Subject: a micro:bit desktop mini robot car with a loader scoop

We sell coding kits to schools and clubs. We want a mini robot car for the desktop that pupils from about ten build themselves and then program. It should be a little wheel loader. We expect to sell 2,000 a year. It has to be a cheap product.

It drives on a table, turns on the spot and crosses a metre in 8 seconds or less. The scoop picks up balls of 12 to 20 mm and small building blocks, and lifts 15 g. Pupils will shove things until the wheels slip, so allow for 1.5 N at the scoop's edge. The car must also draw with a slim whiteboard pen, 10 mm across and up to 140 mm long. Turning on the spot should leave a dot, not a ring, and the pen must stay in when the car is picked up.

The brain is a BBC micro:bit V2: 51.6 x 42 mm, with five 4 mm contact holes along its lower edge. Its lights and buttons must stay in reach, and its USB socket too. Children tug on cables, so it must stand a 25 N pull on the plug. We'd like a row of coloured lights as well. Power is 4.5 V from three AAA cells, which a pupil must be able to change.

With the scoop down it should fit a storage tray 150 long, 110 wide and 130 mm high. It should weigh no more than 400 g. It is used indoors only.

We are a small sheet-cutting and kit-packing shop. We can pay for a few small, simple moulds without moving slides. Pupils have small screwdrivers and spanners, and they must not need glue or solder.

## Design

**What the loads come to**

The forces are small, and most of them end in a cheap servo or a brittle plate. The cases are 15 g in the scoop at full reach, 1.5 N pushed back at its edge, and 25 N on the USB plug. Speed must be at least 1 m / 8 s = 0.125 m/s.

**A body that pupils can close with screws**

The shop cuts sheet, so the body is flat plates. Two side plates stand 60 mm apart on three brass pillars. Floor, front, back and roof stand between them on tabs, so six screws close the box. Bent brackets would add parts and screws at every corner, and glue is ruled out.

The plates are 3 mm cast acrylic. All of them together, with the scoop's, weigh about 125 g. In aluminium of the same thickness they would weigh 2.27 times as much. That adds about 160 g to an estimated 320 g and breaks the 400 g limit.

Cast sheet can vary by more than half a millimetre, so we buy it to 2.8 to 3.2 mm and gauge each batch. The slots are 3.3 mm wide, so the thickest tab still enters without force.

**Driving and turning**

Two driven wheels and a ball let the car spin about the middle of its axle. Each wheel has a 9 g continuous servo. A plain gearmotor would need a driver on our board, while the servo brings its own and plugs in with three pins.

- Speed: 375 deg/s on a 30 mm radius gives 0.196 m/s unloaded. A 40 mm wheel would reach only 0.13 m/s, with almost nothing in hand.
- Push: 1.5 N x 0.030 m / 2 = 0.023 N m per servo, against 0.11 N m at stall, of which we allow half, 0.055 N m.

The 12 mm steel ball sits 54 mm ahead of the axle. At full forward reach the arms (40 g, 23 mm ahead of the ball) and the payload (15 g, 68 mm ahead at the tips of the teeth) tip with 0.019 N m. The wheels and servos alone, about 50 g some 50 mm behind the ball, hold with 0.025 N m.

**One servo for two arms**

The lift axis is 79.5 mm above the table. A cross horn drives the right arm, and the left arm turns freely on an M3 screw. The scoop's two plates and a brass bar tie the arms together, which saves a second servo.

The worst lift torque comes with the scoop level with the axis. The arms give 0.040 kg x 9.81 x 0.079 m = 0.031 N m. The payload, at worst on the tips of the teeth, adds 0.015 x 9.81 x 0.124 = 0.018 N m. The sum is 0.049 N m against 0.055 N m.

The arms share the tyres' plane, so they are cranked over them. With the scoop down, a straight line from the axis to the brass bar passes only 2.5 mm from the tyre, less than half an arm's width. The servo sweeps 160 degrees, from 5 below level to 155 above, and stops before the arms' humps meet the tyres.

**Keeping the push off the lift servo**

With the scoop down, 1.5 N at the edge acts 77 mm below the axis: 0.116 N m, more than the servo's stall torque. So the lowered scoop's back lies flat on the noses of both side plates. With the weight of arms and payload the moment is about 0.15 N m. At a lever of 77 mm or more that is under 2 N on the noses, and the servo is spared this torque.

**A scoop close to the table**

On its stops the lip is 0.9 mm above the table. The arms' noses clear it by only 0.05 mm, so they may rub, or touch down before the scoop reaches its stops. The stops must hold the scoop higher, by a height still to be worked out from the tolerances. Seven teeth leave gaps of under 10 mm between their rounded tips, so a 12 mm ball can't slip through. The plate's upper edge is about 4 mm up. That is below the centre of a 12 mm ball, which may roll over it when held against something. A square block meets a blunt face and is pushed.

**The pen under the axle**

The pen's tip stands midway between the wheels. An upright pen would need a hole in the roof. Leaning it 12 degrees forward takes it out between roof and boards. A 9.5 mm rubber grommet grips it and floats about 3 mm in its deck, so the pen rests on the paper by its own weight and should still stay in when the car is lifted. The raised scoop passes a 140 mm pen with over 20 mm to spare.

**Boards, cells and cables**

A carrier board, the shield, holds the micro:bit on five brass posts, which also carry its signals. The battery holder is screwed to the shield's back, with its pins soldered in. Under the floor it would clear the table by only 3.3 mm and need its own lead.

The stack drops in through the open top. Its legs centre in the floor, and two M3 screws through the front plate hold it; without them a tug on the plug would lift it out. The 25 N pull bends each leg with 25 x 7.8 / 2 = 98 N mm. That is about 70 MPa at the post hole, well below what FR4 stands. The front plate's four tabs take about 6 N each.

Each servo has its own 0.75 A resettable fuse. The wheels' leads pass through guides in the pen deck, and the lift's lead loops up behind the shield. The lift servo and the five coloured lights share one signal, chosen by a switch.

**Three small moulds**

Plates need no tooling but a drill jig for the right arm's pilot holes. Wheels (ABS), tyres (silicone) and the ball's cage (acetal) are round or undercut, and are moulded. Wheel and tyre part in their middle plane. The cage's snap lips are formed by blades through its base, so no mould needs slides. Servos, horn, pillars, screws, grommet and ball are bought.

**Building and servicing**

1. Fit the servos and long pillars to the right side, and build up the floor with ball and pen deck.
2. Stand the plates in the right side and close with the left, which already carries its arm.
3. Lower the boards, fit their two screws and plug in the leads.
4. Add the scoop plates and the right arm, with the servo at its low end and the scoop on its stops. Four horn positions on 21 teeth set it within about 2 degrees.
5. Push on the wheels and fit their screws.

A hatch in the back plate reaches the wheel servos' nuts.

**Check against the brief**

- Tray: met, 128 x 95 x 116 mm in 150 x 110 x 130 mm, with the scoop down and the pen out.
- Mass: met by estimate, 320 g.
- A metre in 8 s: met by calculation, 5.1 s unloaded and about 6.4 s at full push.
- 15 g lift: met by calculation at the cells' full 4.5 V, with about 10% in hand at the worst place. To be tested on part-used cells: below 0.049 / 0.055 x 4.5 = 4.0 V it takes more than the half of stall we allow, though by torque alone it would stall only at about 2 V. If it fails there, it needs lighter arms or a stronger servo.
- 1.5 N push: drive and stops carry it. Whether the tyres grip that well is to be tested; it may be nearer 1 N.
- Balls: to be tested. Blocks: missed, they are pushed and not picked up. The scoop floor needs a thin, springy lip that slopes from the teeth's upper edge down to the table and slides under a block held against something. Its thickness is to be found by test, and its weight and reach must fit within the lift's last 10%.
- Pen: fit met; the dot, and the grip when the car is lifted, are to be tested.
- 25 N on the plug: to be tested. The shield's legs and the front plate carry it by calculation; the posts' solder joints are not worked out.
- micro:bit in reach: met for its lights and the two front buttons, missed for the reset button on its back, which a finger can't reach. That button needs a small lever that comes out over the board's top edge, beside the USB plug; its room in front of the coloured lights has to be worked out. Behind the middle of a USB plug there are 4.1 mm to the coloured lights, so thick plugs are to be tested.
- Coloured lights: met, but not while the lift is in use.
- Cell change: met with a screwdriver, but slow. The pen comes out, the scoop goes up, two screws come out, three plugs come off and the boards lift out. That is the price of a battery without a lead.
- Tools: met, with no glue or solder for the pupil. Whether ten-year-olds manage the small nuts and screws is to be tried with pupils.
- Moulds: met, three without slides.
- Cost: not costed. Parts, boards and moulds must be priced for 2,000 a year before release.

Acrylic splits at overtightened holes, so screws are only nipped up. The thinnest places are about 1.3 mm: between the servo windows and their ear holes, between two slots at each arm's foot, and under the scoop floor's front slot at each arm's nose.

The model that follows has neither the scoop's lip nor the reset lever yet. I'm holding back its release for both, because the brief asks for blocks in the scoop and for buttons in reach. The lift on part-used cells and the height of the scoop's stops hold it back too.

design.py (build123d, millimetres) builds the pieces and their assembly, and ends with product, the parts list, where each made piece names the folder of its shop programs. Its other words: bodies: what moves as one, the first standing still; joins: how the copies of a body hold; joints: a tree, each at 0 in the pose drawn; holds_by: the pair that keeps a setting, or hand, or load; flexible: thin and springy; stops: copies that meet at the end of a range; rolls: how it runs on the floor; cables: drawn only; order: each copy with the way it comes from, and how far; show: about six seconds of the product at work; slack: loose by nature, but captive; along: threaded on before the wire is fixed; yearly: how many are made in a year; spec: the ratings, loads, sizes and flows of such a product; drives: what moves each axis; tools: tool points with their payload. Part 1 of 2:

FILE: design.py
"""Micro:bit desktop mini robot car: a wheel loader of laser-cut acrylic with two wheel servos, a lift servo and a ball caster.

The axle lies on y = 0, the scoop points to -y and the robot's left side is +x.
"""

import math

from build123d import *


# Plates
T, T_SCATTER = 3, 0.2  # cast acrylic sheet, bought to this tolerance and gauged by batch, so that the thickest tab enters its slot
PLAY = 0.3  # of a tab in its slot, a plate between its cheeks and an arm on its pivot
LEAD_IN = 0.4  # chamfer of tabs and spline sockets
INSIDE = 60  # between the side plates
M3_HOLE = 3.2
M2_HOLE = 2.2

# Axes
AXLE_Z = 30
PIVOT_Y, PIVOT_Z = 2.5, 79.5  # lift axis
LIFT = 10
DIG = 5  # on its stops the scoop dips so many degrees below level, with its lip under 1 mm from the table
LIFT_TRAVEL = 160  # the servo's real sweep, from the stops up; it ends 12 degrees before the arms' humps reach the tyres
CASTER_Y = -54

# Side plates; corners are y, z and radius
SIDE_BOTTOM = 12.4
SIDE_OUTLINE = [
    (30.3, SIDE_BOTTOM, 5), (24.7, 105.4, 0.5),
    (31, 107.2, 2.5), (31.6, 110.6, 0.6), (27.5, 110.1, 6), (19.6, 107.2, 0.3),  # rear prong
    (24.8, 110.2, 3), (24.6, 114.3, 0.6), (20.5, 112.7, 6), (12.8, 108, 0.3),  # middle prong
    (16.2, 112.2, 3), (14.4, 116.4, 0.6), (11, 113.2, 6), (4.7, 105.3, 1.5),  # front prong
    (-53.8, 81.8, 6), (-69.6, 30, 3),
]
NOSE_R = 5
STOP_ROOM, STOP_R = 2, 1.5  # behind the arm's heel the nose is set back to the lowered scoop's back, which it stops
TIES = [(-48.4, 24.5), (8.7, 63), (18.2, 24.5)]  # the long pillars

# Floor and pen deck
FLOOR_Z = 15.8  # underside
FLOOR_FRONT, FLOOR_REAR = -64, 25
FLOOR_TABS, FLOOR_TAB = (-44, 11), 15  # middles along y, and length
DECK_POSTS = [(-20, -26), (20, -26), (0, 9)]
DECK_RISE = 30
DECK_WIDE, DECK_RIM = 54, 5
DECK_GAP = 1.5  # to the battery holder, so that the boards drop in freely
LEAD_GUIDES, LEAD_GUIDE = [(-18, 6), (18, 6)], (9, 4)  # pass a servo's plug, and keep its lead off the pen

# Pen holder: a whiteboard pen of any length goes in from above, ahead of the roof, and its tip draws under the axle's middle
PEN_D, PEN_PLAY, PEN_LEAN = 10, 0.5, 12
GROMMET_BORE, GROMMET_WAIST, GROMMET_D = 9.5, 14, 18  # grips the pen, so that it stays in when the robot is lifted
GROMMET_GROOVE, GROMMET_FLANGE = 10, 2  # floats 3 mm in the deck, so that the pen lies on the paper by its weight

# Roof and back; the places are y and z of the outer face's front or lower edge
ROOF_AT, ROOF_SLOPE, ROOF_LONG = (-11.5, 93.6), 23, 30
ROOF_TABS, ROOF_TAB = (11,), 12
BACK_AT, BACK_LEAN, BACK_HIGH = (25.2, 19.4), 3.4, 82.4
BACK_TABS, BACK_TAB = (11, 79.4), 6
HATCH, HATCH_FROM = (46, 44), 6  # the wheel servos and their nuts are reached through it

# Board stack: u across, v up the boards and n forward, from the middle of the LED matrix
STACK_AT, STACK_LEAN = (-56.3, 52.5), 17
PCB = 1.6
BIT_WIDE, BIT_TOP, BIT_BOTTOM = 51.6, 22.3, -19.7  # BBC micro:bit V2
RINGS, RING_V, RING_HOLE = (-21.6, -11.4, 0, 11.4, 21.6), -13.3, 4  # P0, P1, P2, 3 V and GND of the micro:bit
RING_CHAMFER = 0.2
MATRIX_PITCH = 4
BUTTONS = [(-20.3, 0.8), (20.3, 0.8)]
RESET_AT = (-9.5, 18.5)
MICROPHONE = (7.8, 12)
USB_LEGS = [(3.6, 20.6, 1.7), (2.4, 18, 1.1)]  # u to either side, v and length of their solder lands
BUTTON, BUTTON_HIGH = 6, 3.3
GOLD = 0.1  # depth to which the contacts are drawn
POST_D, POST_LONG, POST_PILOT, POST_HOLE = 5.5, 7, 4, 4.2  # solder-in posts under the rings
SHIELD_WIDE, SHIELD_HIGH, SHIELD_R = 56, 58, 5
SHIELD_N = -PCB - POST_LONG - PCB  # its back
LED_PITCH, LED_V = 9.5, 29.6
LEDS = [(k * LED_PITCH, LED_V) for k in range(-2, 3)]
SWITCHES = [(-10, 36), (10, 36)]  # servo or lights; off or on
SWITCH_SIZE, SWITCH_TRAVEL = (6.6, 2.8, 2.2), 1.5
SWITCH_LEVER = (1.7, 2.6, 1.2)
SWITCH_PINS, SWITCH_LUGS = (-2.25, -0.75, 2.25), [(u, v) for u in (-3.6, 3.6) for v in (-1.1, 1.1)]
PIN_PITCH, PIN, PIN_HOLE = 2.54, 0.64, 1
PIN_GRIP = 0.6  # of the header's bar and of a plug's contacts
HEADERS = [(u, 21) for u in (-20, -10, 10, 20)]  # right wheel, lift, more lights, left wheel; the pen passes between them
SERVO_HEADERS = (0, 1, 3)
PIN_OUT, PIN_TAIL = 6, 2.8
PLUG_LONG = 14

# Battery holder for three AAA cells
HOLDER_LONG, HOLDER_WIDE, HOLDER_HIGH, HOLDER_WALL = 52, 36, 12.5, 1.6
HOLDER_V = 0.5
HOLDER_LIP, HOLDER_LIP_LONG = 0.4, 12
HOLDER_SCREWS = [(-14, 0), (14, 0)]
CELL_D, CELL_LONG = 10.3, 44.3  # IEC LR03
CELL_BAY, CELL_PITCH = 10.7, 11.3  # takes the largest LR03, 10.5
CONTACT_X, CONTACT = HOLDER_LONG / 2 - HOLDER_WALL - 0.2, 0.4
HOLDER_PINS, HOLDER_PIN_HOLE = [(CONTACT_X, 8), (-CONTACT_X, -8)], 1.2  # plus, minus
PLUS_X = CONTACT_X - 0.8  # where a cell's plus pole bears

# Front plate; two screws through it hold the boards, which lift out to change the cells
FLAT_HEAD, FLAT_LAND = 5.6, 0.3  # countersunk M3 screw
RING_HEAD_N = FLAT_LAND + (FLAT_HEAD - RING_HOLE) / 2 - RING_CHAMFER  # top of the ring screws
STACK_SCREWS = [(-14, -24.3), (14, -24.3)]
STACK_POST_LONG = 10  # solder-in posts on the shield's legs
FRONT_N = SHIELD_N + PCB + STACK_POST_LONG  # its back, 0.5 clear of the ring screws
FRONT_TOP, FRONT_BOTTOM = -3.5, -28.3
FRONT_TABS, FRONT_TAB = (-5.5, -20.3), 4
NOTCH_TOP, NOTCH_FLAT, NOTCH_V, NOTCH_CREST = 39, 12.6, -11.5, 0.5
FRONT_STEP = (24, -25)  # cut-outs at the lower corners
PEEP_WIDE, PEEP_TOP, PEEP_TIP = 4.6, -23, -26.8  # three-cornered opening between the screws
LEG_WIDE, LEG_ROOT, LEG_TAPER, LEG_IN = 7.5, 4, 2.4, 1.8  # the shield's legs centre in slots of the floor, and line the posts up with the screws
LEG_END = (FLOOR_Z + T - STACK_AT[1] - SHIELD_N * math.sin(math.radians(STACK_LEAN))) / math.cos(math.radians(STACK_LEAN)) - LEG_IN

# Arms, from the lift axis with the scoop level; corners are y, z and radius
SCOOP_PILLARS = (35, 30, 12)
SCOOP_WIDE = sum(SCOOP_PILLARS)
ARM_NOSE, ARM_LOBE = -101, 10.7
ARM_OUTLINE = [
    (ARM_NOSE, -71.1, 3), (-71.8, -71.8, 4), (-72.5, -57.5, 8), (-55.9, -9.2, 6), (-12, 6.3, 7.5),
    (-9.2, -ARM_LOBE, 9), (ARM_LOBE, -ARM_LOBE, 10), (ARM_LOBE, 20.8, 15), (-10, 21.5, 16),
    (-64.5, -1.1, 7), (-79.3, -43.9, 8), (ARM_NOSE, -58.8, 2),
]
BAR_AT = (-76.8, -67)
BLADE_Z = -69.7  # underside of the scoop floor
BLADE_TABS, BLADE_TAB = (-96.5, -84), 3
BLADE_REAR = BLADE_TABS[1] + BLADE_TAB / 2
TEETH, TOOTH_PITCH = 7, 11.6
TOOTH_TIP, TOOTH_ROOT = -105, -99
TOOTH_NOSE, TOOTH_GAP = 4.4, 2.4  # widths at the tip and between the roots
BOARD_AT, BOARD_LEAN, BOARD_HIGH = (-81.5, -65.4), 25, 16.5  # scoop back: lower edge of its rear face
BOARD_TAB = 5
BOARD_TABS = (BOARD_TAB / 2, BOARD_HIGH - BOARD_TAB / 2)

# 9 g micro servo, from the underside of its ears
SERVO_LONG, SERVO_WIDE, SERVO_UP, SERVO_DOWN = 22.8, 12.2, 6.8, 15.9
SERVO_MID = -5.3  # the case's middle, from the output
EARS_LONG, EAR_T, EAR_PITCH = 32.3, 2.5, 28
EARS = [(SERVO_MID + k * EAR_PITCH / 2, 0) for k in (-1, 1)]
COLLAR_D, COLLAR_TOP = 11.6, 10.5
SPLINE_D, SPLINE_ROOT, SPLINE_TEETH, SPLINE_TOP = 4.8, 4.3, 21, 13.8
OUTPUT_FOOT = 7.8
WINDOW = (23.2, 12.5)
WIRE = 1.1
LEAD_Z = 4 - SERVO_DOWN
HORN_HUB, HORN_REACH, HORN_T, HORN_SCREW_R, HORN_PILOT = 7.2, 11, 2, 8.7, 1
HORN_Z = SCOOP_WIDE / 2 + T - INSIDE / 2 + EAR_T  # the cross lies on the arm's outer face
HORN_SEAT = SPLINE_TOP + 0.8  # of its centre screw
SOCKET_DEEP = 2.6

# Wheel and tyre, from their middle plane
DRAFT, ROOT_R = 1, 0.5  # of the mouldings' walls and inside corners
WHEEL_WIDE, RIM_IN, RIM_OUT = 8, 24.2, 25.8
BEAD_R, BEAD_WIDE = 27.9, 3  # keeps the tyre on
HUB_R, HUB_T, BOSS_R = 9.7, 4, 3.7
HUB_POCKET_R, SPOKE_POCKET_R, HUB_POCKET = 8.5, 1.9, 1.8
HUB_HOLES, HUB_HOLE_R, HUB_HOLE_ANGLE = (3, 2.6), 6.5, 48  # two of each size
SPOKES, SPOKE_ROOT, SPOKE_TIP, SPOKE_FALL = 5, 6.4, 4.8, 0.8
SPOKE_EDGE, RIM_EDGE = 0.6, 0.5  # radii
FOOT_WIDE, FOOT_HIGH = 6, 0.6  # where a spoke meets the rim
SLOT_FROM, SLOT_TO, SLOT_WIDE = 11.3, 22, 2.4
TYRE_R, TYRE_WIDE, TYRE_SHOULDER = AXLE_Z, 8.2, 1.4
TYRE_STRETCH = 0.6  # on the radius; the bore is drawn as moulded and the tread as fitted
RIBS, GROOVE_WIDE, GROOVE_DEEP = 156, 0.5, 0.3

# Caster, from the ball's centre
BALL_D = 12
BALL_PLAY = 0.15
CAGE_R, CAGE_TOP, CAGE_BASE = 8.6, FLOOR_Z - BALL_D / 2, 2
CAGE_SCREWS, CAGE_EAR = [(-8, 0), (8, 0)], 2.8
FINGERS, FINGER_ANGLE, FINGER_WIDE, FINGER_END = 4, 45, 5.2, -4
LIP_R, LIP_Z, LIP_ROOT = 5.6, -3, -1.3
CAGE_WINDOW_R, SEAT_R = 4, 2

# Hardware
PILLAR_AF, STUD = 4.7, 6
M3_NUT, M2_NUT, LOCK_NUT = 2.4, 1.6, 4  # heights
PIVOT_FLOAT = 0.2  # of the left arm under its screw's head
WASHER_D, WASHER_T = 9, 0.8  # ISO 7093; they spread the pivot nuts' grip on the acrylic to 9 MPa at 0.3 N m

LOW = (Align.CENTER, Align.CENTER, Align.MIN)
HIGH = (Align.CENTER, Align.CENTER, Align.MAX)


def along(start, angle, run, rise=0):
    """The point that lies run along a direction and rise to its left."""
    c, s = math.cos(math.radians(angle)), math.sin(math.radians(angle))
    return (start[0] + run * c - rise * s, start[1] + run * s + rise * c)


def outline(corners):
    """A face through corners (x, y, radius)."""
    with BuildSketch(mode=Mode.PRIVATE) as shape:
        Polygon(*[c[:2] for c in corners], align=None)
        for x, y, radius in corners:
            if radius:
                fillet(shape.vertices().sort_by_distance((x, y, 0))[0], radius)
    return shape.sketch_local


def slots(start, angle, tabs, length, rise):
    """The slots for a plate that runs from start at an angle, with its middle plane rise to the left."""
    with BuildSketch(mode=Mode.PRIVATE) as shape:
        with Locations(*[along(start, angle, tab, rise) for tab in tabs]):
            Rectangle(length + PLAY, T + PLAY, rotation=angle)
    return shape.sketch_local


def cross_plate(wide, start, end, tabs, length):
    """A plate between two cheeks, with its tabs."""
    with BuildSketch(mode=Mode.PRIVATE) as shape:
        with Locations(*[(0, tab) for tab in tabs]):
            Rectangle(wide + 2 * T, length)
        chamfer(shape.vertices(), LEAD_IN)
        with Locations((0, (start + end) / 2)):
            Rectangle(wide - PLAY, end - start)
    return shape.sketch_local


def holes(places, diameter):
    with BuildSketch(mode=Mode.PRIVATE) as shape:
        with Locations(*places):
            Circle(diameter / 2)
    return shape.sketch_local


def pen_guide(z, diameter):
    """The opening in a level plate, its underside at z, for something round on the pen's axis."""
    slant = math.radians(PEN_LEAN)
    with BuildSketch(mode=Mode.PRIVATE) as shape:
        with Locations((0, -(z + T / 2) * math.tan(slant))):
            SlotOverall(diameter / math.cos(slant) + T * math.tan(slant), diameter, rotation=90)
    return shape.sketch_local


def spline():
    """The 21-tooth, 4.8 mm serration of a micro servo's output."""
    with BuildSketch(mode=Mode.PRIVATE) as shape:
        Polygon(*[along((0, 0), 180 * k / SPLINE_TEETH, (SPLINE_ROOT if k % 2 else SPLINE_D) / 2) for k in range(2 * SPLINE_TEETH)], align=None)
    return shape.sketch_local


# ---------------------------------------------------------------- acrylic plates


def scoop_stop():
    """The corners of a side plate's nose. The lowered scoop's back lies flat on it, so that pushing doesn't load the lift servo."""
    heel, angle = along((PIVOT_Y, PIVOT_Z), DIG, *BOARD_AT), 90 - BOARD_LEAN + DIG
    foot = (SIDE_BOTTOM - heel[1]) / math.sin(math.radians(angle))
    return [(*along(heel, angle, BOARD_HIGH + STOP_ROOM), STOP_R), (*along(heel, angle, foot), NOSE_R)]


def side_plate(servos):
    with BuildPart() as plate:
        extrude(outline(SIDE_OUTLINE + scoop_stop()), amount=T, dir=(0, 0, 1))
        extrude(holes(TIES, M3_HOLE), amount=T, mode=Mode.SUBTRACT)
        extrude(slots((0, FLOOR_Z), 0, FLOOR_TABS, FLOOR_TAB, T / 2), amount=T, mode=Mode.SUBTRACT)
        extrude(slots(STACK_AT, 90 - STACK_LEAN, FRONT_TABS, FRONT_TAB, FRONT_N + T / 2), amount=T, mode=Mode.SUBTRACT)
        extrude(slots(ROOF_AT, ROOF_SLOPE, ROOF_TABS, ROOF_TAB, -T / 2), amount=T, mode=Mode.SUBTRACT)
        extrude(slots(BACK_AT, 90 + BACK_LEAN, BACK_TABS, BACK_TAB, T / 2), amount=T, mode=Mode.SUBTRACT)
        with BuildSketch():  # window and ear holes of a 9 g micro servo
            with Locations(*servos):
                with Locations((SERVO_MID, 0)):
                    Rectangle(*WINDOW)
                with Locations(*EARS):
                    Circle(M2_HOLE / 2)
        extrude(amount=T, mode=Mode.SUBTRACT)
    return plate.part


def make_left_side_plate():
    with BuildPart() as plate:
        add(side_plate([(0, AXLE_Z)]))
        extrude(holes([(PIVOT_Y, PIVOT_Z)], M3_HOLE), amount=T, mode=Mode.SUBTRACT)
    return plate.part


def make_right_side_plate():
    return side_plate([(0, AXLE_Z), (PIVOT_Y, PIVOT_Z)])


def make_floor_plate():
    leg_y, _ = along(STACK_AT, 90 - STACK_LEAN, LEG_END + LEG_IN / 2, SHIELD_N + PCB / 2)
    with BuildPart() as plate:
        extrude(cross_plate(INSIDE, FLOOR_FRONT, FLOOR_REAR, FLOOR_TABS, FLOOR_TAB), amount=T)
        extrude(pen_guide(FLOOR_Z, PEN_D + PEN_PLAY), amount=T, mode=Mode.SUBTRACT)
        extrude(holes(DECK_POSTS, M3_HOLE), amount=T, mode=Mode.SUBTRACT)
        extrude(holes([(x, CASTER_Y + y) for x, y in CAGE_SCREWS], M2_HOLE), amount=T, mode=Mode.SUBTRACT)
        with BuildSketch():  # slots for the shield's legs
            with Locations(*[(u, leg_y) for u, _ in STACK_SCREWS]):
                Rectangle(LEG_WIDE - 2 * (LEG_TAPER - LEG_IN) + PLAY, T)
        extrude(amount=T, mode=Mode.SUBTRACT)
    return plate.part


DECK_Z = FLOOR_Z + T + DECK_RISE
DECK_FRONT = STACK_AT[0] + (HOLDER_HIGH + DECK_GAP - SHIELD_N) / math.cos(math.radians(STACK_LEAN)) + (DECK_Z + T - STACK_AT[1]) * math.tan(math.radians(STACK_LEAN))


def make_pen_deck():
    """Carries the pen's grommet and guides the wheel servos' leads."""
    with BuildPart() as plate:
        with BuildSketch():
            with Locations((0, DECK_FRONT)):
                RectangleRounded(DECK_WIDE, DECK_POSTS[-1][1] + DECK_RIM - DECK_FRONT, 3, align=(Align.CENTER, Align.MIN))
            with Locations(*LEAD_GUIDES):
                RectangleRounded(*LEAD_GUIDE, 1, mode=Mode.SUBTRACT)
        extrude(amount=T)
        extrude(pen_guide(DECK_Z, GROMMET_WAIST + PEN_PLAY), amount=T, mode=Mode.SUBTRACT)
        extrude(holes(DECK_POSTS, M3_HOLE), amount=T, mode=Mode.SUBTRACT)
    return plate.part


def make_roof_plate():
    with BuildPart() as plate:
        extrude(cross_plate(INSIDE, 0, ROOF_LONG, ROOF_TABS, ROOF_TAB), amount=T)
    return plate.part


def make_back_plate():
    with BuildPart() as plate:
        extrude(cross_plate(INSIDE, 0, BACK_HIGH, BACK_TABS, BACK_TAB), amount=T)
        with BuildSketch():
            with Locations((0, HATCH_FROM)):
                RectangleRounded(*HATCH, 4, align=(Align.CENTER, Align.MIN))
        extrude(amount=T, mode=Mode.SUBTRACT)
    return plate.part


def make_front_plate():
    with BuildPart() as plate:
        extrude(cross_plate(INSIDE, FRONT_STEP[1], FRONT_TOP, FRONT_TABS, FRONT_TAB), amount=T)
        with BuildSketch():
            with Locations((0, FRONT_BOTTOM)):
                RectangleRounded(2 * FRONT_STEP[0], FRONT_TOP - FRONT_BOTTOM, 2, align=(Align.CENTER, Align.MIN))
        extrude(amount=T)
        with BuildSketch():  # the notch leaves the LED matrix free
            Polygon((-NOTCH_FLAT / 2, NOTCH_V), (0, NOTCH_V + NOTCH_CREST), (NOTCH_FLAT / 2, NOTCH_V), (NOTCH_TOP / 2, FRONT_TOP), (-NOTCH_TOP / 2, FRONT_TOP), align=None)
        extrude(amount=T, mode=Mode.SUBTRACT)
        extrude(outline([(0, PEEP_TIP, 0.5), (PEEP_WIDE / 2, PEEP_TOP, 0.5), (-PEEP_WIDE / 2, PEEP_TOP, 0.5)]), amount=T, dir=(0, 0, 1), mode=Mode.SUBTRACT)
        extrude(holes(STACK_SCREWS, M3_HOLE), amount=T, mode=Mode.SUBTRACT)
    return plate.part


def arm(pivot_hole):
    with BuildPart() as plate:
        extrude(outline(ARM_OUTLINE), amount=T, dir=(0, 0, 1))
        extrude(slots((0, BLADE_Z), 0, BLADE_TABS, BLADE_TAB, T / 2), amount=T, mode=Mode.SUBTRACT)
        extrude(slots(BOARD_AT, 90 - BOARD_LEAN, BOARD_TABS, BOARD_TAB, T / 2), amount=T, mode=Mode.SUBTRACT)
        extrude(holes([BAR_AT], M3_HOLE), amount=T, mode=Mode.SUBTRACT)
        extrude(holes([(0, 0)], pivot_hole), amount=T, mode=Mode.SUBTRACT)
    return plate.part


HORN_SCREWS = [along((0, 0), angle, HORN_SCREW_R) for angle in (0, 90, 180, 270)]


def make_left_arm():
    return arm(3 + PLAY)


def make_right_arm():
    with BuildPart() as plate:
        add(arm(HORN_HUB + PLAY))
        extrude(holes(HORN_SCREWS, HORN_PILOT), amount=T, mode=Mode.SUBTRACT)
    return plate.part


def make_scoop_back():
    with BuildPart() as plate:
        extrude(cross_plate(SCOOP_WIDE, 0, BOARD_HIGH, BOARD_TABS, BOARD_TAB), amount=T)
    return plate.part


def make_scoop_floor():
    root, nose = (TOOTH_PITCH - TOOTH_GAP) / 2, TOOTH_NOSE / 2
    tooth = outline([(-root, TOOTH_ROOT, 0), (-nose, TOOTH_TIP, 2), (nose, TOOTH_TIP, 2), (root, TOOTH_ROOT, 0)])
    with BuildPart() as plate:
        with BuildSketch():
            with GridLocations(TOOTH_PITCH, 0, TEETH, 1):
                add(tooth)
            Rectangle(SCOOP_WIDE - PLAY, -2 * TOOTH_TIP + 2, mode=Mode.INTERSECT)
        extrude(amount=T)
        extrude(cross_plate(SCOOP_WIDE, TOOTH_ROOT, BLADE_REAR, BLADE_TABS, BLADE_TAB), amount=T)
    return plate.part


# ---------------------------------------------------------------- mouldings


def lean(height):
    return height * math.tan(math.radians(DRAFT))


def hub_core():
    """Hollows the hub and the roots of the spokes from behind."""
    with BuildPart(mode=Mode.PRIVATE) as core:
        for radius, places in ((HUB_POCKET_R, [(0, 0)]), (SPOKE_POCKET_R, [along((0, 0), 360 * k / SPOKES, HUB_POCKET_R + 0.2) for k in range(SPOKES)])):
            with BuildPart(mode=Mode.PRIVATE) as pin:
                Cone(radius, radius - lean(HUB_POCKET), HUB_POCKET, align=LOW)
                fillet(pin.edges().sort_by(Axis.Z)[-1], ROOT_R)
            with Locations(*[(x, y, -HUB_T / 2) for x, y in places]):
                add(pin.part)
    return core.part


def make_wheel():
    """Parted in its middle plane; +z is the outer face."""
    rim, bead, hub, core = WHEEL_WIDE / 2, BEAD_WIDE / 2, HUB_T / 2, hub_core()
    half = [(RIM_IN + lean(rim), rim), (RIM_OUT - lean(rim - bead), rim), (RIM_OUT, bead), (BEAD_R - lean(bead), bead)]
    with BuildPart() as wheel:
        with BuildSketch():  # hub
            Circle(HUB_R)
        extrude(amount=hub, both=True, taper=DRAFT)
        with BuildSketch():  # spokes
            with PolarLocations(0, SPOKES):
                Polygon((HUB_POCKET_R, -SPOKE_ROOT / 2), (RIM_IN + 0.5, -SPOKE_TIP / 2), (RIM_IN + 0.5, SPOKE_TIP / 2), (HUB_POCKET_R, SPOKE_ROOT / 2), align=None)
        extrude(amount=hub, both=True, taper=DRAFT)
        with BuildSketch(Plane.XY.offset(hub)) as openings:  # slots and hub holes, drafted from both faces
            with PolarLocations((SLOT_FROM + SLOT_TO) / 2, SPOKES):
                RectangleRounded(SLOT_TO - SLOT_FROM, SLOT_WIDE, 0.5)
            for k, diameter in enumerate(HUB_HOLES):
                with PolarLocations(HUB_HOLE_R, 2, HUB_HOLE_ANGLE + 90 * k):
                    Circle(diameter / 2)
        extrude(amount=-hub, taper=DRAFT, mode=Mode.SUBTRACT)
        extrude(mirror(openings.sketch, Plane.XY, mode=Mode.PRIVATE), amount=hub, dir=(0, 0, 1), taper=DRAFT, mode=Mode.SUBTRACT)
        with BuildSketch(Plane.XZ):  # the spokes fall away toward the rim
            Polygon((HUB_R, hub), (RIM_OUT, hub - SPOKE_FALL), (RIM_OUT, rim), (HUB_R, rim), align=None)
        revolve(mode=Mode.SUBTRACT)
        flanks = wheel.edges().filter_by(lambda e: e.length > SLOT_TO - SLOT_FROM and hub - SPOKE_FALL < e.center().Z < hub - 0.1)
        fillet(flanks, SPOKE_EDGE)
        with BuildSketch(Plane.XZ) as section:  # rim
            Polygon((RIM_IN, 0), *[(r, -z) for r, z in half], (BEAD_R, 0), *reversed(half), align=None)
            fillet(section.vertices().group_by(Axis.X)[1], RIM_EDGE)
        revolve()
        with BuildSketch():  # the spokes' feet
            with PolarLocations(RIM_IN, SPOKES):
                RectangleRounded(2 * FOOT_HIGH, FOOT_WIDE, ROOT_R)
        extrude(amount=hub, both=True, taper=DRAFT)
        add(core, mode=Mode.SUBTRACT)
        with Locations((0, 0, -hub - SOCKET_DEEP)):
            Cone(BOSS_R - lean(SOCKET_DEEP + hub), BOSS_R, SOCKET_DEEP + hub, align=LOW)
        fillet(wheel.edges().filter_by(GeomType.CIRCLE).filter_by_position(Axis.Z, HUB_POCKET - hub - 0.01, HUB_POCKET - hub + 0.01).filter_by(lambda e: abs(e.radius - BOSS_R) < 0.1), ROOT_R)
        extrude(Pos(0, 0, -hub) * spline(), amount=SOCKET_DEEP, dir=(0, 0, -1), mode=Mode.SUBTRACT)
        with Locations((0, 0, -hub - SOCKET_DEEP)):
            Cone(SPLINE_D / 2 + LEAD_IN, M2_HOLE / 2, SPLINE_D / 2 + LEAD_IN - M2_HOLE / 2, align=LOW, mode=Mode.SUBTRACT)
        Cylinder(M2_HOLE / 2, HUB_T, mode=Mode.SUBTRACT)
    return wheel.part


def make_tyre():
    with BuildPart() as tyre:
        with BuildSketch(Plane.XZ) as section:
            with Locations((TYRE_R, 0)):
                Rectangle(TYRE_R - RIM_OUT + TYRE_STRETCH, TYRE_WIDE, align=(Align.MAX, Align.CENTER))
            fillet(section.vertices().group_by(Axis.X)[-1], TYRE_SHOULDER)
            fillet(section.vertices().group_by(Axis.X)[0], 0.5)
            Rectangle(2 * (BEAD_R - TYRE_STRETCH), BEAD_WIDE, mode=Mode.SUBTRACT)
        revolve()
        with PolarLocations(TYRE_R, RIBS, 180 / RIBS):
            Box(2 * GROOVE_DEEP, GROOVE_WIDE, TYRE_WIDE, mode=Mode.SUBTRACT)
    return tyre.part


def finger_cores():
    """The rooms over the fingers' lips, open through the base so that the mould needs no slides."""
    wall = BALL_D / 2 + BALL_PLAY
    with BuildPart(mode=Mode.PRIVATE) as core:
        with BuildSketch(Plane.XZ):
            Polygon((CAGE_WINDOW_R + lean(CAGE_TOP - LIP_Z), LIP_Z), (LIP_R, LIP_Z), (wall, LIP_ROOT), (wall + lean(CAGE_TOP - LIP_ROOT), CAGE_TOP), (CAGE_WINDOW_R, CAGE_TOP), align=None)
        extrude(amount=FINGER_WIDE, both=True)
        with BuildSketch(Plane.XY.offset(CAGE_TOP)):
            Rectangle(2 * CAGE_R, FINGER_WIDE + 0.2)
        extrude(amount=LIP_Z - CAGE_TOP, taper=DRAFT, mode=Mode.INTERSECT)
    with BuildPart(mode=Mode.PRIVATE) as cores:
        with PolarLocations(0, FINGERS, FINGER_ANGLE):
            add(core.part)
    return cores.part


def make_caster_cage():
    under, cores = CAGE_TOP - CAGE_BASE, finger_cores()
    with BuildPart() as finger:
        with BuildSketch(Plane.XZ):
            Polygon((LIP_R, LIP_Z), (LIP_R, LIP_Z - 0.3), (LIP_R + 0.6, FINGER_END), (2 * CAGE_R, FINGER_END), (2 * CAGE_R, CAGE_TOP), (LIP_R, CAGE_TOP), align=None)
        extrude(amount=FINGER_WIDE, both=True)
        with BuildSketch(Plane.XY.offset(CAGE_TOP)):
            Rectangle(4 * CAGE_R, FINGER_WIDE)
        extrude(amount=FINGER_END - CAGE_TOP, taper=DRAFT, mode=Mode.INTERSECT)
    with BuildPart() as cage:
        with PolarLocations(0, FINGERS, FINGER_ANGLE):
            add(finger.part)
        with Locations((0, 0, under)):
            Cylinder(3 * CAGE_R, CAGE_BASE, align=LOW)
        fillet(cage.edges().filter_by(GeomType.LINE).filter_by_position(Axis.Z, under - 0.01, under + 0.01), ROOT_R)
        with Locations((0, 0, CAGE_TOP)):
            Cone(CAGE_R - lean(CAGE_TOP - FINGER_END), CAGE_R, CAGE_TOP - FINGER_END, align=HIGH, mode=Mode.INTERSECT)
        with BuildSketch(Plane.XY.offset(CAGE_TOP)):  # ears
            SlotCenterToCenter(2 * CAGE_SCREWS[1][0], 2 * CAGE_EAR)
        extrude(amount=-CAGE_BASE, taper=DRAFT)
        with Locations((0, 0, under)):  # the ball bears on this seat
            Cone(SEAT_R - 0.3, SEAT_R, under - BALL_D / 2, align=HIGH)
        add(cores, mode=Mode.SUBTRACT)
        with Locations(*[(x, y, CAGE_TOP) for x, y in CAGE_SCREWS]):
            Hole(M2_HOLE / 2, CAGE_BASE)
    return cage.part


# ---------------------------------------------------------------- shield

HEADER_PINS = [(k * PIN_PITCH, 0) for k in (-1, 0, 1)]
SHIELD_SCREWS = [(u, v + HOLDER_V) for u, v in HOLDER_SCREWS]
BATTERY_PINS = [(u, HOLDER_V - v) for u, v in HOLDER_PINS]  # the holder hangs on the back


def shield_outline():
    with BuildSketch(mode=Mode.PRIVATE) as shape:
        with Locations(*[(u, LEG_END) for u, _ in STACK_SCREWS]):  # legs
            Rectangle(LEG_WIDE, BIT_BOTTOM - LEG_END, align=(Align.CENTER, Align.MIN))
        chamfer(shape.vertices().group_by(Axis.Y)[0], LEG_TAPER)
        with Locations((0, BIT_BOTTOM + SHIELD_HIGH / 2)):
            RectangleRounded(SHIELD_WIDE, SHIELD_HIGH, SHIELD_R)
        fillet(shape.vertices().group_by(Axis.Y)[2].sort_by(Axis.X)[1:-1], LEG_ROOT)
    return shape.sketch_local


def make_shield():
    with BuildPart() as board:
        extrude(shield_outline(), amount=PCB)
        extrude(holes([*[(u, RING_V) for u in RINGS], *STACK_SCREWS], POST_HOLE), amount=PCB, mode=Mode.SUBTRACT)
        extrude(holes(SHIELD_SCREWS, M3_HOLE), amount=PCB, mode=Mode.SUBTRACT)
        extrude(holes(BATTERY_PINS, HOLDER_PIN_HOLE), amount=PCB, mode=Mode.SUBTRACT)
        extrude(holes([(u + du, v) for u, v in HEADERS for du, _ in HEADER_PINS], PIN_HOLE), amount=PCB, mode=Mode.SUBTRACT)
    return board.part


def make_post(length):
    with BuildPart() as post:
        Cylinder(POST_D / 2, length, align=LOW)
        chamfer(post.edges().sort_by(Axis.Z)[-1], 0.2)
        Cylinder(POST_PILOT / 2, PCB - 0.2, align=HIGH)
        Hole(1.5)
    return post.part


def make_colour_led():
    """WS2812B in the 5050 case."""
    with BuildPart() as led:
        Box(5, 5, 1.6, align=LOW)
        with Locations((0, 0, 1.6)):
            Cone(1.8, 2, 0.3, align=HIGH, mode=Mode.SUBTRACT)
            with Locations((2.5, -2.5)):  # polarity mark
                Box(1.4, 1.4, 0.5, rotation=(0, 0, 45), mode=Mode.SUBTRACT)
        with GridLocations(5, 3.3, 2, 2):
            Box(0.8, 0.9, 0.8, align=LOW)
    return led.part


def make_switch_body():
    long, wide, high = SWITCH_SIZE
    with BuildPart() as body:
        Box(long, wide, high, align=LOW)
        with Locations((0, wide / 2, high / 2)):
            Box(SWITCH_LEVER[0] + SWITCH_TRAVEL, 2, SWITCH_LEVER[2] + 0.1, mode=Mode.SUBTRACT)
        with Locations(*[(x, -wide / 2 - 0.5) for x in SWITCH_PINS]):
            Box(0.4, 1, 0.3, align=LOW)
        with Locations(*SWITCH_LUGS):
            Box(0.6, 0.5, 0.3, align=LOW)
    return body.part


def make_switch_lever():
    with BuildPart() as lever:
        with Locations((-SWITCH_TRAVEL / 2, SWITCH_SIZE[1] / 2 - 0.95, SWITCH_SIZE[2] / 2)):
            Box(*SWITCH_LEVER, align=(Align.CENTER, Align.MIN, Align.CENTER))
    return lever.part


def make_header_pins():
    with BuildPart() as pins:
        with Locations(*[(x, y, -PIN_TAIL) for x, y in HEADER_PINS]):
            Box(PIN, PIN, PIN_TAIL + PIN_PITCH + PIN_OUT, align=LOW)
    return pins.part


def make_header_bar():
    with BuildPart() as bar:
        Box(3 * PIN_PITCH, PIN_PITCH, PIN_PITCH, align=LOW)
        with Locations(*HEADER_PINS):
            Box(PIN_GRIP, PIN_GRIP, PIN_PITCH, align=LOW, mode=Mode.SUBTRACT)
    return bar.part


def make_servo_plug():
    with BuildPart() as plug:
        Box(3 * PIN_PITCH + 0.2, PIN_PITCH, PLUG_LONG, align=LOW)
        chamfer(plug.edges().filter_by(Axis.Z).group_by(Axis.Y)[0], 0.5)  # marks the plug's way round
        with Locations(*HEADER_PINS):
            Box(PIN_GRIP, PIN_GRIP, PIN_OUT + 0.5, align=LOW, mode=Mode.SUBTRACT)
    return plug.part


# ---------------------------------------------------------------- battery

CELL_Z = HOLDER_WALL + CELL_BAY / 2
CELLS = [(-CELL_PITCH, 1), (0, -1), (CELL_PITCH, 1)]  # across the tray, and the way of the plus pole


def make_battery_tray():
    with BuildPart() as tray:
        with BuildSketch():
            RectangleRounded(HOLDER_LONG, HOLDER_WIDE, 1)
        extrude(amount=HOLDER_HIGH)
        with Locations((0, 0, HOLDER_WALL)):
            Box(HOLDER_LONG - 2 * HOLDER_WALL, 2 * CELL_PITCH + CELL_BAY, HOLDER_HIGH, align=LOW, mode=Mode.SUBTRACT)
        with Locations((0, 0, HOLDER_HIGH)):  # room for fingers
            with GridLocations(HOLDER_LONG / 2, 0, 2, 1):
                Box(HOLDER_LONG / 2 - HOLDER_LIP_LONG, HOLDER_WIDE, 12, mode=Mode.SUBTRACT)
        with BuildSketch(Plane.YZ):  # ribs and lips that the cells snap behind
            with Locations((0, CELL_Z)):
                Rectangle(3 * CELL_PITCH, HOLDER_HIGH - CELL_Z - 1, align=(Align.CENTER, Align.MIN))
                Rectangle(3 * CELL_PITCH, CELL_BAY / 2, align=(Align.CENTER, Align.MAX))
                with GridLocations(CELL_PITCH, 0, 3, 1):
                    Circle(CELL_BAY / 2, mode=Mode.SUBTRACT)
                    Rectangle(CELL_D - 2 * HOLDER_LIP, HOLDER_HIGH, mode=Mode.SUBTRACT)
        extrude(amount=HOLDER_LIP_LONG / 2, both=True)
        with BuildSketch(Plane.XZ):  # countersinks
            Polygon((0, 0), (1.5, 0), (FLAT_HEAD / 2, HOLDER_WALL - FLAT_LAND), (FLAT_HEAD / 2, HOLDER_WALL), (0, HOLDER_WALL), align=None)
        seat = revolve(mode=Mode.PRIVATE)
        with Locations(*HOLDER_SCREWS):
            add(seat, mode=Mode.SUBTRACT)
            Hole(M3_HOLE / 2)
        with Locations(*HOLDER_PINS):
            Box(CONTACT, 0.8, HOLDER_WALL, align=LOW, mode=Mode.SUBTRACT)
    return tray.part


def make_battery_contacts():
    """Plates, springs and two solder pins that put the cells in series."""
    fitted = CONTACT_X + PLUS_X - CELL_LONG - 0.1  # the springs are about 7 long when free, and are drawn squeezed
    coil = Helix(pitch=fitted / 3, height=fitted, radius=3, cone_angle=-15)
    with BuildPart() as spring:
        with BuildSketch(Plane(coil @ 0, z_dir=coil % 0)):
            Circle(0.25)
        sweep(path=coil, is_frenet=True)
    with BuildPart() as contacts:
        for way in (1, -1):
            with Locations((way * CONTACT_X, way * CELL_PITCH, CELL_Z)):
                Box(CONTACT, 7.5, 7.5)
            with Locations((way * CONTACT_X, -way * CELL_PITCH / 2, CELL_Z)):
                Box(CONTACT, CELL_PITCH + 7.5, 7.5)
        with Locations(*[(x, y, CELL_Z) for x, y in HOLDER_PINS]):
            Box(CONTACT, 0.8, CELL_Z + PCB + 1, align=HIGH)
        for y, way in CELLS:
            with Locations(Location((way * PLUS_X, y, CELL_Z), (0, 90 * way, 0))):
                Cylinder(1.6, CONTACT_X - PLUS_X, align=LOW)
            with Locations(Location((-way * (CONTACT_X - 0.1), y, CELL_Z), (0, 90 * way, 0))):
                add(spring.part)
    return contacts.part


def make_cell():
    with BuildPart() as cell:
        Cylinder(CELL_D / 2, CELL_LONG - 1.2, align=LOW)
        fillet(cell.edges().filter_by(GeomType.CIRCLE), 0.5)
        Cylinder(1.85, CELL_LONG, align=LOW)
    return cell.part


# ---------------------------------------------------------------- micro:bit, with its front face on z = 0


def bit_outline():
    with BuildSketch(mode=Mode.PRIVATE) as shape:
        with Locations((0, (BIT_TOP + BIT_BOTTOM) / 2)):
            RectangleRounded(BIT_WIDE, BIT_TOP - BIT_BOTTOM, 3)
        with Locations(*[(u, BIT_BOTTOM - 2) for u in RINGS]):  # notches for crocodile clips
            Circle(2.8, mode=Mode.SUBTRACT)
    return shape.sketch_local


def bit_gold():
    """Five rings, twenty fingers, the touch pad and the microphone's ring, before the rings' holes."""
    with BuildSketch(mode=Mode.PRIVATE) as edge:
        with Locations(*[(u, RING_V) for u in RINGS]):
            Circle(2.6)
            Rectangle(4.8, RING_V - BIT_BOTTOM, align=(Align.CENTER, Align.MAX))
        with Locations(*[(side * 1.27 * k, BIT_BOTTOM) for side in (-1, 1) for k in (2.5, 3.5, 4.5, 5.5, 6.5, 11.5, 12.5, 13.5, 14.5, 19.5)]):
            Rectangle(0.9, 4.8, align=(Align.CENTER, Align.MIN))
        add(bit_outline(), mode=Mode.INTERSECT)
    with BuildPart(mode=Mode.PRIVATE) as gold:
        extrude(edge.sketch_local, amount=GOLD, dir=(0, 0, -1))
        extrude(Pos(0, 0, -PCB) * edge.sketch_local, amount=GOLD, dir=(0, 0, 1))
        extrude(holes([(u, RING_V) for u in RINGS], RING_HOLE + 0.8), amount=-PCB)
        with BuildSketch():
            with Locations((0, 14.2)):
                SlotOverall(8.6, 5.2)
                SlotOverall(6.8, 3.4, mode=Mode.SUBTRACT)
                with GridLocations(3.4, 0, 2, 1):
                    Circle(0.55)
            with Locations(MICROPHONE):
                Circle(0.55)
                Circle(0.3, mode=Mode.SUBTRACT)
        extrude(amount=-GOLD)
    return gold.part


def make_microbit_contacts():
    gold = bit_gold()
    with BuildPart() as contacts:
        add(gold)
        with Locations(*[(u, RING_V) for u in RINGS]):
            CounterSinkHole(RING_HOLE / 2, RING_HOLE / 2 + RING_CHAMFER, depth=PCB, counter_sink_angle=90)
    return contacts.part


BUTTON_PLACES = [*[Location((u, v, 0)) for u, v in BUTTONS], Location((*RESET_AT, -PCB), (180, 0, 0))]


def make_microbit_board():
    gold = bit_gold()
    with BuildPart() as board:
        extrude(bit_outline(), amount=-PCB)
        add(gold, mode=Mode.SUBTRACT)
        with Locations(MICROPHONE):
            Hole(0.3, PCB)
        for u, v, size, high, turn in ((13.6, 5.8, 7, 0.9, 45), (-15.9, 4.6, 5, 0.9, 45), (16.9, -6, 2, 1, 0), (0, 2.5, 9, 3, 45)):  # processor, USB chip, motion sensor, speaker
            with Locations((u, v, -PCB)):
                Box(size, size, high, rotation=(0, 0, turn), align=HIGH)
        with Locations(*BUTTON_PLACES):
            Box(BUTTON, BUTTON, BUTTON_HIGH, align=LOW)
            Cylinder(1.7, BUTTON_HIGH + 1.2, align=LOW)
            with GridLocations(4.2, 4.2, 2, 2):
                Cylinder(0.55, BUTTON_HIGH + 0.6, align=LOW)
    return board.part


def make_microbit_metalwork():
    with BuildPart() as metal:
        with Locations(*[place * Pos(0, 0, BUTTON_HIGH) for place in BUTTON_PLACES]):  # the buttons' cover plates
            Box(BUTTON, BUTTON, 0.25, align=LOW)
            Cylinder(1.8, 1, mode=Mode.SUBTRACT)
            with GridLocations(4.2, 4.2, 2, 2):
                Cylinder(0.55, 1, mode=Mode.SUBTRACT)
        with Locations(*BUTTONS):  # their legs
            with GridLocations(4.5, BUTTON + 1, 2, 2):
                Box(0.7, 1, 0.4, align=LOW)
        with BuildSketch(Plane.XZ.offset(-BIT_TOP - 0.8)):  # micro USB B socket
            with Locations((0, -PCB - 1.25)):
                RectangleRounded(7.5, 2.5, 0.6)
                RectangleRounded(6.9, 1.9, 0.4, mode=Mode.SUBTRACT)
        extrude(amount=5.5)
        with BuildSketch(Plane.XZ.offset(-BIT_TOP - 0.7)):  # its flared mouth
            with Locations((0, -PCB - 1.25)):
                RectangleRounded(8.1, 3.1, 0.9)
                RectangleRounded(7.2, 2.2, 0.5, mode=Mode.SUBTRACT)
        extrude(amount=-0.6)
        with BuildSketch():  # its legs, soldered through the board
            for u, v, long in USB_LEGS:
                with Locations((-u, v), (u, v)):
                    RectangleRounded(1.1, long, 0.5)
                    RectangleRounded(0.5, long - 0.6, 0.2, mode=Mode.SUBTRACT)
        extrude(amount=GOLD)
    return metal.part


def make_microbit_leds():
    with BuildPart() as leds:
        with GridLocations(MATRIX_PITCH, MATRIX_PITCH, 5, 5):
            Box(0.9, 1.9, 0.7, align=LOW)
    return leds.part


def make_microbit_socket():
    """JST PH battery socket, not used here."""
    with BuildPart() as socket:
        with Locations((-18.7, BIT_TOP - 4, -PCB)):
            Box(8, 7, 5, align=HIGH)
            with Locations((0, 1, -0.7)):
                Box(6, 5, 3.6, align=HIGH, mode=Mode.SUBTRACT)
    return socket.part


# ---------------------------------------------------------------- servos


def make_servo_case():
    with BuildPart() as case:
        with BuildSketch(Plane.XY.offset(-SERVO_DOWN)):
            with Locations((SERVO_MID, 0)):
                RectangleRounded(SERVO_LONG, SERVO_WIDE, 0.6)
        extrude(amount=SERVO_DOWN + SERVO_UP)
        with BuildSketch(Plane.XY.offset(-2), Plane.XY.offset(5.5 - SERVO_DOWN)):  # seams between lid, middle and floor
            with Locations((SERVO_MID, 0)):
                Rectangle(SERVO_LONG + 1, SERVO_WIDE + 1)
                Rectangle(SERVO_LONG - 0.5, SERVO_WIDE - 0.5, mode=Mode.SUBTRACT)
        extrude(amount=0.25, mode=Mode.SUBTRACT)
        with BuildSketch():  # ears
            with Locations((SERVO_MID, 0)):
                RectangleRounded(EARS_LONG, SERVO_WIDE, 1)
            with Locations(*EARS):
                Circle(M2_HOLE / 2, mode=Mode.SUBTRACT)
        extrude(amount=EAR_T)
        with BuildSketch(Plane.XY.offset(SERVO_UP)):  # covers of the output gear and of the gear before it
            Circle(COLLAR_D / 2)
            with Locations((-6.6, 0)):
                Circle(2.8)
        extrude(amount=COLLAR_TOP - SERVO_UP)
        with Locations((0, 0, COLLAR_TOP)):
            Hole(SPLINE_D / 2 + 0.03, COLLAR_TOP - OUTPUT_FOOT)
        with Locations((SERVO_MID + SERVO_LONG / 2, 0, LEAD_Z)):  # where the lead comes out
            Box(3, 3 * WIRE + 0.6, WIRE + 0.6, mode=Mode.SUBTRACT)
    return case.part


def make_servo_output():
    with BuildPart() as output:
        with Locations((0, 0, OUTPUT_FOOT)):
            Cylinder(SPLINE_D / 2, COLLAR_TOP + 0.3 - OUTPUT_FOOT, align=LOW)
        extrude(Pos(0, 0, COLLAR_TOP) * spline(), amount=SPLINE_TOP - COLLAR_TOP, dir=(0, 0, 1))
        with Locations((0, 0, SPLINE_TOP)):
            Hole(1, 5)
    return output.part


def make_cross_horn():
    with BuildPart() as horn:
        with Locations((0, 0, SPLINE_TOP - SOCKET_DEEP)):
            Cylinder(HORN_HUB / 2, HORN_Z + HORN_T - SPLINE_TOP + SOCKET_DEEP, align=LOW)
            Cone(SPLINE_D / 2 + LEAD_IN, M2_HOLE / 2, SPLINE_D / 2 + LEAD_IN - M2_HOLE / 2, align=LOW, mode=Mode.SUBTRACT)
        with BuildSketch(Plane.XY.offset(HORN_Z)):
            with PolarLocations(0, 4):
                Polygon((0, -2.7), (HORN_REACH - 1.9, -1.9), (HORN_REACH - 1.9, 1.9), (0, 2.7), align=None)
            with PolarLocations(HORN_REACH - 1.9, 4):
                Circle(1.9)
            with Locations(*HORN_SCREWS):
                Circle(0.65, mode=Mode.SUBTRACT)
        extrude(amount=HORN_T)
        extrude(Pos(0, 0, SPLINE_TOP) * spline(), amount=SOCKET_DEEP, dir=(0, 0, -1), mode=Mode.SUBTRACT)
        with Locations((0, 0, HORN_Z + HORN_T)):
            CounterBoreHole(M2_HOLE / 2, 2.3, HORN_Z + HORN_T - HORN_SEAT)
    return horn.part


# ---------------------------------------------------------------- hardware


def cross_recess(span, top):
    with BuildPart(mode=Mode.PRIVATE) as recess:
        with Locations((0, 0, top)):
            Box(span, span / 4.5, span, align=HIGH)
            Box(span / 4.5, span, span, align=HIGH)
            Cone(span / 7, span / 2, span / 2, align=HIGH, mode=Mode.INTERSECT)
    return recess.part


def pan_screw(d, length, head, high, flange=0):
    recess = cross_recess(0.57 * head, high)
    with BuildPart() as screw:
        Cylinder(head / 2, high, align=LOW)
        fillet(screw.edges().sort_by(Axis.Z)[-1], 0.5 * high)
        if flange:
            Cylinder(flange / 2, 0.4, align=LOW)
        Cylinder(d / 2, length, align=HIGH)
        chamfer(screw.edges().sort_by(Axis.Z)[0], 0.12 * d)
        add(recess, mode=Mode.SUBTRACT)
    return screw.part


def make_m3_screw(length):
    return pan_screw(3, length, 5.6, 2.4)


def make_m2_screw(length):
    return pan_screw(2, length, 4, 1.6)


def make_wheel_screw():
    return pan_screw(2, 8, 3.8, 1.6, flange=5.4)


def make_tapping_screw():
    return pan_screw(1.2, 5, 2.4, 0.9)


def make_flat_screw():
    recess = cross_recess(2.9, 0)
    with BuildPart() as screw:
        with BuildSketch(Plane.XZ):
            Polygon((0, 0), (0, -6), (1.2, -6), (1.5, -5.7), (1.5, 1.5 - FLAT_HEAD / 2 - FLAT_LAND), (FLAT_HEAD / 2, -FLAT_LAND), (FLAT_HEAD / 2, 0), align=None)
        revolve()
        add(recess, mode=Mode.SUBTRACT)
    return screw.part


def hexagon(flats, high):
    """A length of hexagon bar with turned ends, its flats across x."""
    with BuildPart(mode=Mode.PRIVATE) as bar:
        Cylinder(0.59 * flats, high, align=LOW)
        chamfer(bar.edges().filter_by(GeomType.CIRCLE), 0.08 * flats)
        with BuildSketch():
            RegularPolygon(flats / 2, 6, major_radius=False, rotation=30)
        extrude(amount=high, mode=Mode.INTERSECT)
    return bar.part


def make_nut(d, flats, high):
    with BuildPart() as nut:
        add(hexagon(flats, high))
        Hole(d / 2)
    return nut.part


def make_lock_nut():
    with BuildPart() as nut:
        Cylinder(2.6, LOCK_NUT, align=LOW)
        fillet(nut.edges().sort_by(Axis.Z)[-1], 0.5)
        add(hexagon(5.5, M3_NUT))
        Hole(1.5)
    return nut.part


def make_washer():
    with BuildPart() as washer:
        Cylinder(WASHER_D / 2, WASHER_T, align=LOW)
        Hole(M3_HOLE / 2)
    return washer.part


def make_grommet():
    """Its upper flange stands on z = 0."""
    with BuildPart() as grommet:
        with Locations((0, 0, 0), (0, 0, -GROMMET_GROOVE - GROMMET_FLANGE)):
            Cylinder(GROMMET_D / 2, GROMMET_FLANGE, align=LOW)
        Cylinder(GROMMET_WAIST / 2, GROMMET_GROOVE, align=HIGH)
        Hole(GROMMET_BORE / 2)
        ends = grommet.edges().filter_by(GeomType.CIRCLE).group_by(Axis.Z)
        fillet(ends[0] + ends[-1], 0.4 * GROMMET_FLANGE)
    return grommet.part


def thread_depth(length):
    return min(10, length - 4)

def make_pillar(length, stud=False):
    with BuildPart() as pillar:
        add(hexagon(PILLAR_AF, length))
        with Locations((0, 0, length)):
            Cylinder(1.5, thread_depth(length), align=HIGH, mode=Mode.SUBTRACT)
        if stud:
            Cylinder(1.5, STUD, align=HIGH)
        else:
            Cylinder(1.5, thread_depth(length), align=LOW, mode=Mode.SUBTRACT)
    return pillar.part


def make_ball():
    with BuildPart() as ball:
        Sphere(BALL_D / 2)
    return ball.part


# ---------------------------------------------------------------- places


def facing(side, x, y=0, z=0):
    """A frame on the left (1) or right (-1) side, x from the middle, with its z outward and its x to the rear."""
    return Plane((side * x, y, z), x_dir=(0, 1, 0), z_dir=(side, 0, 0)).location


def sloped(at, angle):
    """The frame of a cross plate that starts at y, z and rises to the rear at an angle."""
    return Location((0, *at), (angle, 0, 0))


FLIP = Rot(180, 0, 0)
SIDES = (1, -1)
OUTSIDE = INSIDE / 2 + T
ARM_OUT = SCOOP_WIDE / 2 + T
ARM = Location((0, PIVOT_Y, PIVOT_Z), (-LIFT, 0, 0))
STACK = sloped(STACK_AT, 90 - STACK_LEAN)
SHIELD_FRONT = STACK * Pos(0, 0, SHIELD_N + PCB)
SHIELD_BACK = STACK * Pos(0, 0, SHIELD_N)
HOLDER = SHIELD_BACK * Pos(0, HOLDER_V) * FLIP
HEADER_PLACES = [SHIELD_BACK * Pos(u, v) * FLIP for u, v in HEADERS]
WHEEL_SERVOS = [facing(side, INSIDE / 2 - EAR_T, 0, AXLE_Z) for side in SIDES]
LIFT_SERVO = facing(-1, INSIDE / 2 - EAR_T, PIVOT_Y, PIVOT_Z)
HORN = ARM * facing(-1, INSIDE / 2 - EAR_T)
WHEELS = [servo * Pos(0, 0, SPLINE_TOP + HUB_T / 2) for servo in WHEEL_SERVOS]
CASTER = Pos(0, CASTER_Y, BALL_D / 2)
PEN = Rot(PEN_LEAN, 0, 0)
GROMMET = PEN * Pos(0, 0, (DECK_Z + T) / math.cos(math.radians(PEN_LEAN)) + GROMMET_D / 2 * math.tan(math.radians(PEN_LEAN)))  # its rim rests on the deck

if __name__ == "__main__":
    servo_case, servo_output = make_servo_case(), make_servo_output()
    wheel, tyre, wheel_screw = make_wheel(), make_tyre(), make_wheel_screw()
    m3x6, m3x12, m2x10, flat_screw, tapping_screw = make_m3_screw(6), make_m3_screw(12), make_m2_screw(10), make_flat_screw(), make_tapping_screw()
    m3_nut, m2_nut, lock_nut = make_nut(3, 5.5, M3_NUT), make_nut(2, 4, M2_NUT), make_lock_nut()
    washer, board_post = make_washer(), make_post(STACK_POST_LONG)
    tie, deck_pillar, post, cell = make_pillar(INSIDE), make_pillar(DECK_RISE), make_post(POST_LONG), make_cell()
    led, switch_body, switch_lever = make_colour_led(), make_switch_body(), make_switch_lever()
    header_bar, header_pins, plug = make_header_bar(), make_header_pins(), make_servo_plug()
    servos = [*WHEEL_SERVOS, LIFT_SERVO]
    assembly = Compound(children=[
        facing(1, INSIDE / 2) * make_left_side_plate(),  # Left side plate-1
        facing(1, -OUTSIDE) * make_right_side_plate(),  # Right side plate-1
        Pos(0, 0, FLOOR_Z) * make_floor_plate(),  # Floor plate-1
        Pos(0, 0, DECK_Z) * make_pen_deck(),  # Pen deck-1
        GROMMET * make_grommet(),  # Pen grommet-1
        sloped(ROOF_AT, ROOF_SLOPE) * Pos(0, 0, -T) * make_roof_plate(),  # Roof plate-1
        sloped(BACK_AT, 90 + BACK_LEAN) * make_back_plate(),  # Back plate-1
        STACK * Pos(0, 0, FRONT_N) * make_front_plate(),  # Front plate-1
        *[STACK * Pos(u, v, FRONT_N + T) * m3x12 for u, v in STACK_SCREWS],  # Board screw
        *[facing(1, -INSIDE / 2, y, z) * tie for y, z in TIES],  # Long pillar
        *[facing(side, OUTSIDE, y, z) * m3x12 for side in SIDES for y, z in TIES],  # Side screw
        *[Pos(x, y, FLOOR_Z + T) * deck_pillar for x, y in DECK_POSTS],  # Deck pillar
        *[Pos(x, y, FLOOR_Z) * FLIP * m3x6 for x, y in DECK_POSTS],  # Floor screw
        *[Pos(x, y, DECK_Z + T) * m3x6 for x, y in DECK_POSTS],  # Deck screw
        CASTER * make_caster_cage(),  # Caster cage-1
        CASTER * make_ball(),  # Caster ball-1
        *[CASTER * Pos(x, y, CAGE_TOP - CAGE_BASE) * FLIP * m2x10 for x, y in CAGE_SCREWS],  # Caster screw
        *[CASTER * Pos(x, y, CAGE_TOP + T) * m2_nut for x, y in CAGE_SCREWS],  # Caster nut
        *[place * servo_case for place in WHEEL_SERVOS],  # Wheel servo case
        *[place * servo_output for place in WHEEL_SERVOS],  # Wheel servo output
        LIFT_SERVO * servo_case,  # Lift servo case-1
        HORN * servo_output,  # Lift servo output-1
        *[place * Pos(x, y, EAR_T + T) * m2x10 for place in servos for x, y in EARS],  # Servo screw
        *[place * Pos(x, y, -M2_NUT) * m2_nut for place in servos for x, y in EARS],  # Servo nut
        *[place * wheel for place in WHEELS],  # Wheel
        *[place * tyre for place in WHEELS],  # Tyre
        *[place * Pos(0, 0, HUB_T / 2) * wheel_screw for place in WHEELS],  # Wheel screw
        ARM * facing(1, SCOOP_WIDE / 2) * make_left_arm(),  # Left arm-1
        ARM * facing(1, -ARM_OUT) * make_right_arm(),  # Right arm-1
        ARM * Pos(0, 0, BLADE_Z) * make_scoop_floor(),  # Scoop floor-1
        ARM * sloped(BOARD_AT, 90 - BOARD_LEAN) * make_scoop_back(),  # Scoop back-1
        ARM * facing(1, -SCOOP_WIDE / 2, *BAR_AT) * make_pillar(SCOOP_PILLARS[0]),  # Scoop pillar 35-1
        ARM * facing(1, SCOOP_PILLARS[0] - SCOOP_WIDE / 2, *BAR_AT) * make_pillar(SCOOP_PILLARS[1], stud=True),  # Scoop pillar 30-1
        ARM * facing(1, SCOOP_WIDE / 2 - SCOOP_PILLARS[2], *BAR_AT) * make_pillar(SCOOP_PILLARS[2], stud=True),  # Scoop pillar 12-1
        *[ARM * facing(side, ARM_OUT, *BAR_AT) * m3x6 for side in SIDES],  # Scoop screw
        HORN * make_cross_horn(),  # Cross horn-1
        HORN * Pos(0, 0, HORN_SEAT) * make_m2_screw(5),  # Horn centre screw-1
        *[HORN * Pos(x, y, HORN_Z + HORN_T) * tapping_screw for x, y in HORN_SCREWS],  # Horn screw
        facing(1, ARM_OUT + PIVOT_FLOAT, PIVOT_Y, PIVOT_Z) * make_m3_screw(20),  # Pivot screw-1
        *[facing(1, x, PIVOT_Y, PIVOT_Z) * washer for x in (OUTSIDE, INSIDE / 2 - WASHER_T)],  # Pivot washer
        *[facing(1, x, PIVOT_Y, PIVOT_Z) * FLIP * lock_nut for x in (OUTSIDE + WASHER_T + LOCK_NUT, INSIDE / 2 - WASHER_T)],  # Pivot nut
        SHIELD_BACK * make_shield(),  # Shield-1
        *[SHIELD_FRONT * Pos(u, RING_V) * post for u in RINGS],  # Ring post
        *[SHIELD_FRONT * Pos(u, v) * board_post for u, v in STACK_SCREWS],  # Board post
        *[SHIELD_FRONT * Pos(u, v) * led for u, v in LEDS],  # Colour LED
        *[SHIELD_FRONT * Pos(u, v) * switch_body for u, v in SWITCHES],  # Slide switch body
        *[SHIELD_FRONT * Pos(u, v) * switch_lever for u, v in SWITCHES],  # Slide switch lever
        *[place * header_bar for place in HEADER_PLACES],  # Header bar
        *[place * header_pins for place in HEADER_PLACES],  # Header pins
        *[place * Pos(0, 0, PIN_PITCH) * plug for place in [HEADER_PLACES[k] for k in SERVO_HEADERS]],  # Servo plug
        HOLDER * make_battery_tray(),  # Battery holder-1
        HOLDER * make_battery_contacts(),  # Battery contacts-1
        *[HOLDER * Pos(x, y, HOLDER_WALL) * flat_screw for x, y in HOLDER_SCREWS],  # Holder screw
        *[SHIELD_FRONT * Pos(u, v) * m3_nut for u, v in SHIELD_SCREWS],  # Holder nut
        *[HOLDER * Location((way * (PLUS_X - CELL_LONG), y, CELL_Z), (0, 90 * way, 0)) * cell for y, way in CELLS],  # Cell
        STACK * make_microbit_board(),  # Microbit board-1
        STACK * make_microbit_contacts(),  # Microbit contacts-1
        STACK * make_microbit_metalwork(),  # Microbit metalwork-1
        STACK * make_microbit_leds(),  # Microbit LEDs-1
        STACK * make_microbit_socket(),  # Microbit socket-1
        *[STACK * Pos(u, RING_V, RING_HEAD_N) * flat_screw for u in RINGS],  # Ring screw
    ])


# ---------------------------------------------------------------- product


def copies(name, *numbers):
    return [f"{name}-{k}" for k in numbers]


def point(place, x=0, y=0, z=0):
    return [round(c, 3) for c in (place * Pos(x, y, z)).position]


def thread(d, pitch, start, end, male=False):
    return {"male": male, "d": d, "pitch": pitch, "from": [0, 0, start], "to": [0, 0, end]}


def acrylic(folder, finish="#f2df1e plastic"):
    return {"folder": folder, "material": "acrylic", "finish": finish}


def plated(name):
    return {"bought": name, "finish": "nickel"}


def pillar(length, stud=False):
    kind = f"male-female hexagon standoff M3 x {length} + {STUD}" if stud else f"hexagon standoff M3 x {length}, female-female"
    foot = thread(3, 0.5, 0, -STUD, male=True) if stud else thread(3, 0.5, 0, thread_depth(length))
    volume = 0.866 * PILLAR_AF**2 * length - 4.9 * (thread_depth(length) + (-STUD if stud else thread_depth(length)))
    return {"bought": f"{kind}, {PILLAR_AF} across flats, brass", "material": "brass", "finish": "brass", "grams": round(volume * 0.0085, 1),
            "threads": [foot, thread(3, 0.5, length, length - thread_depth(length))]}


def solder_post(length):
    return {"bought": f"solder-in threaded spacer M3 x {length}, brass", "material": "brass", "finish": "brass", "grams": round(0.16 * length, 1), "threads": [thread(3, 0.5, length, 0)]}
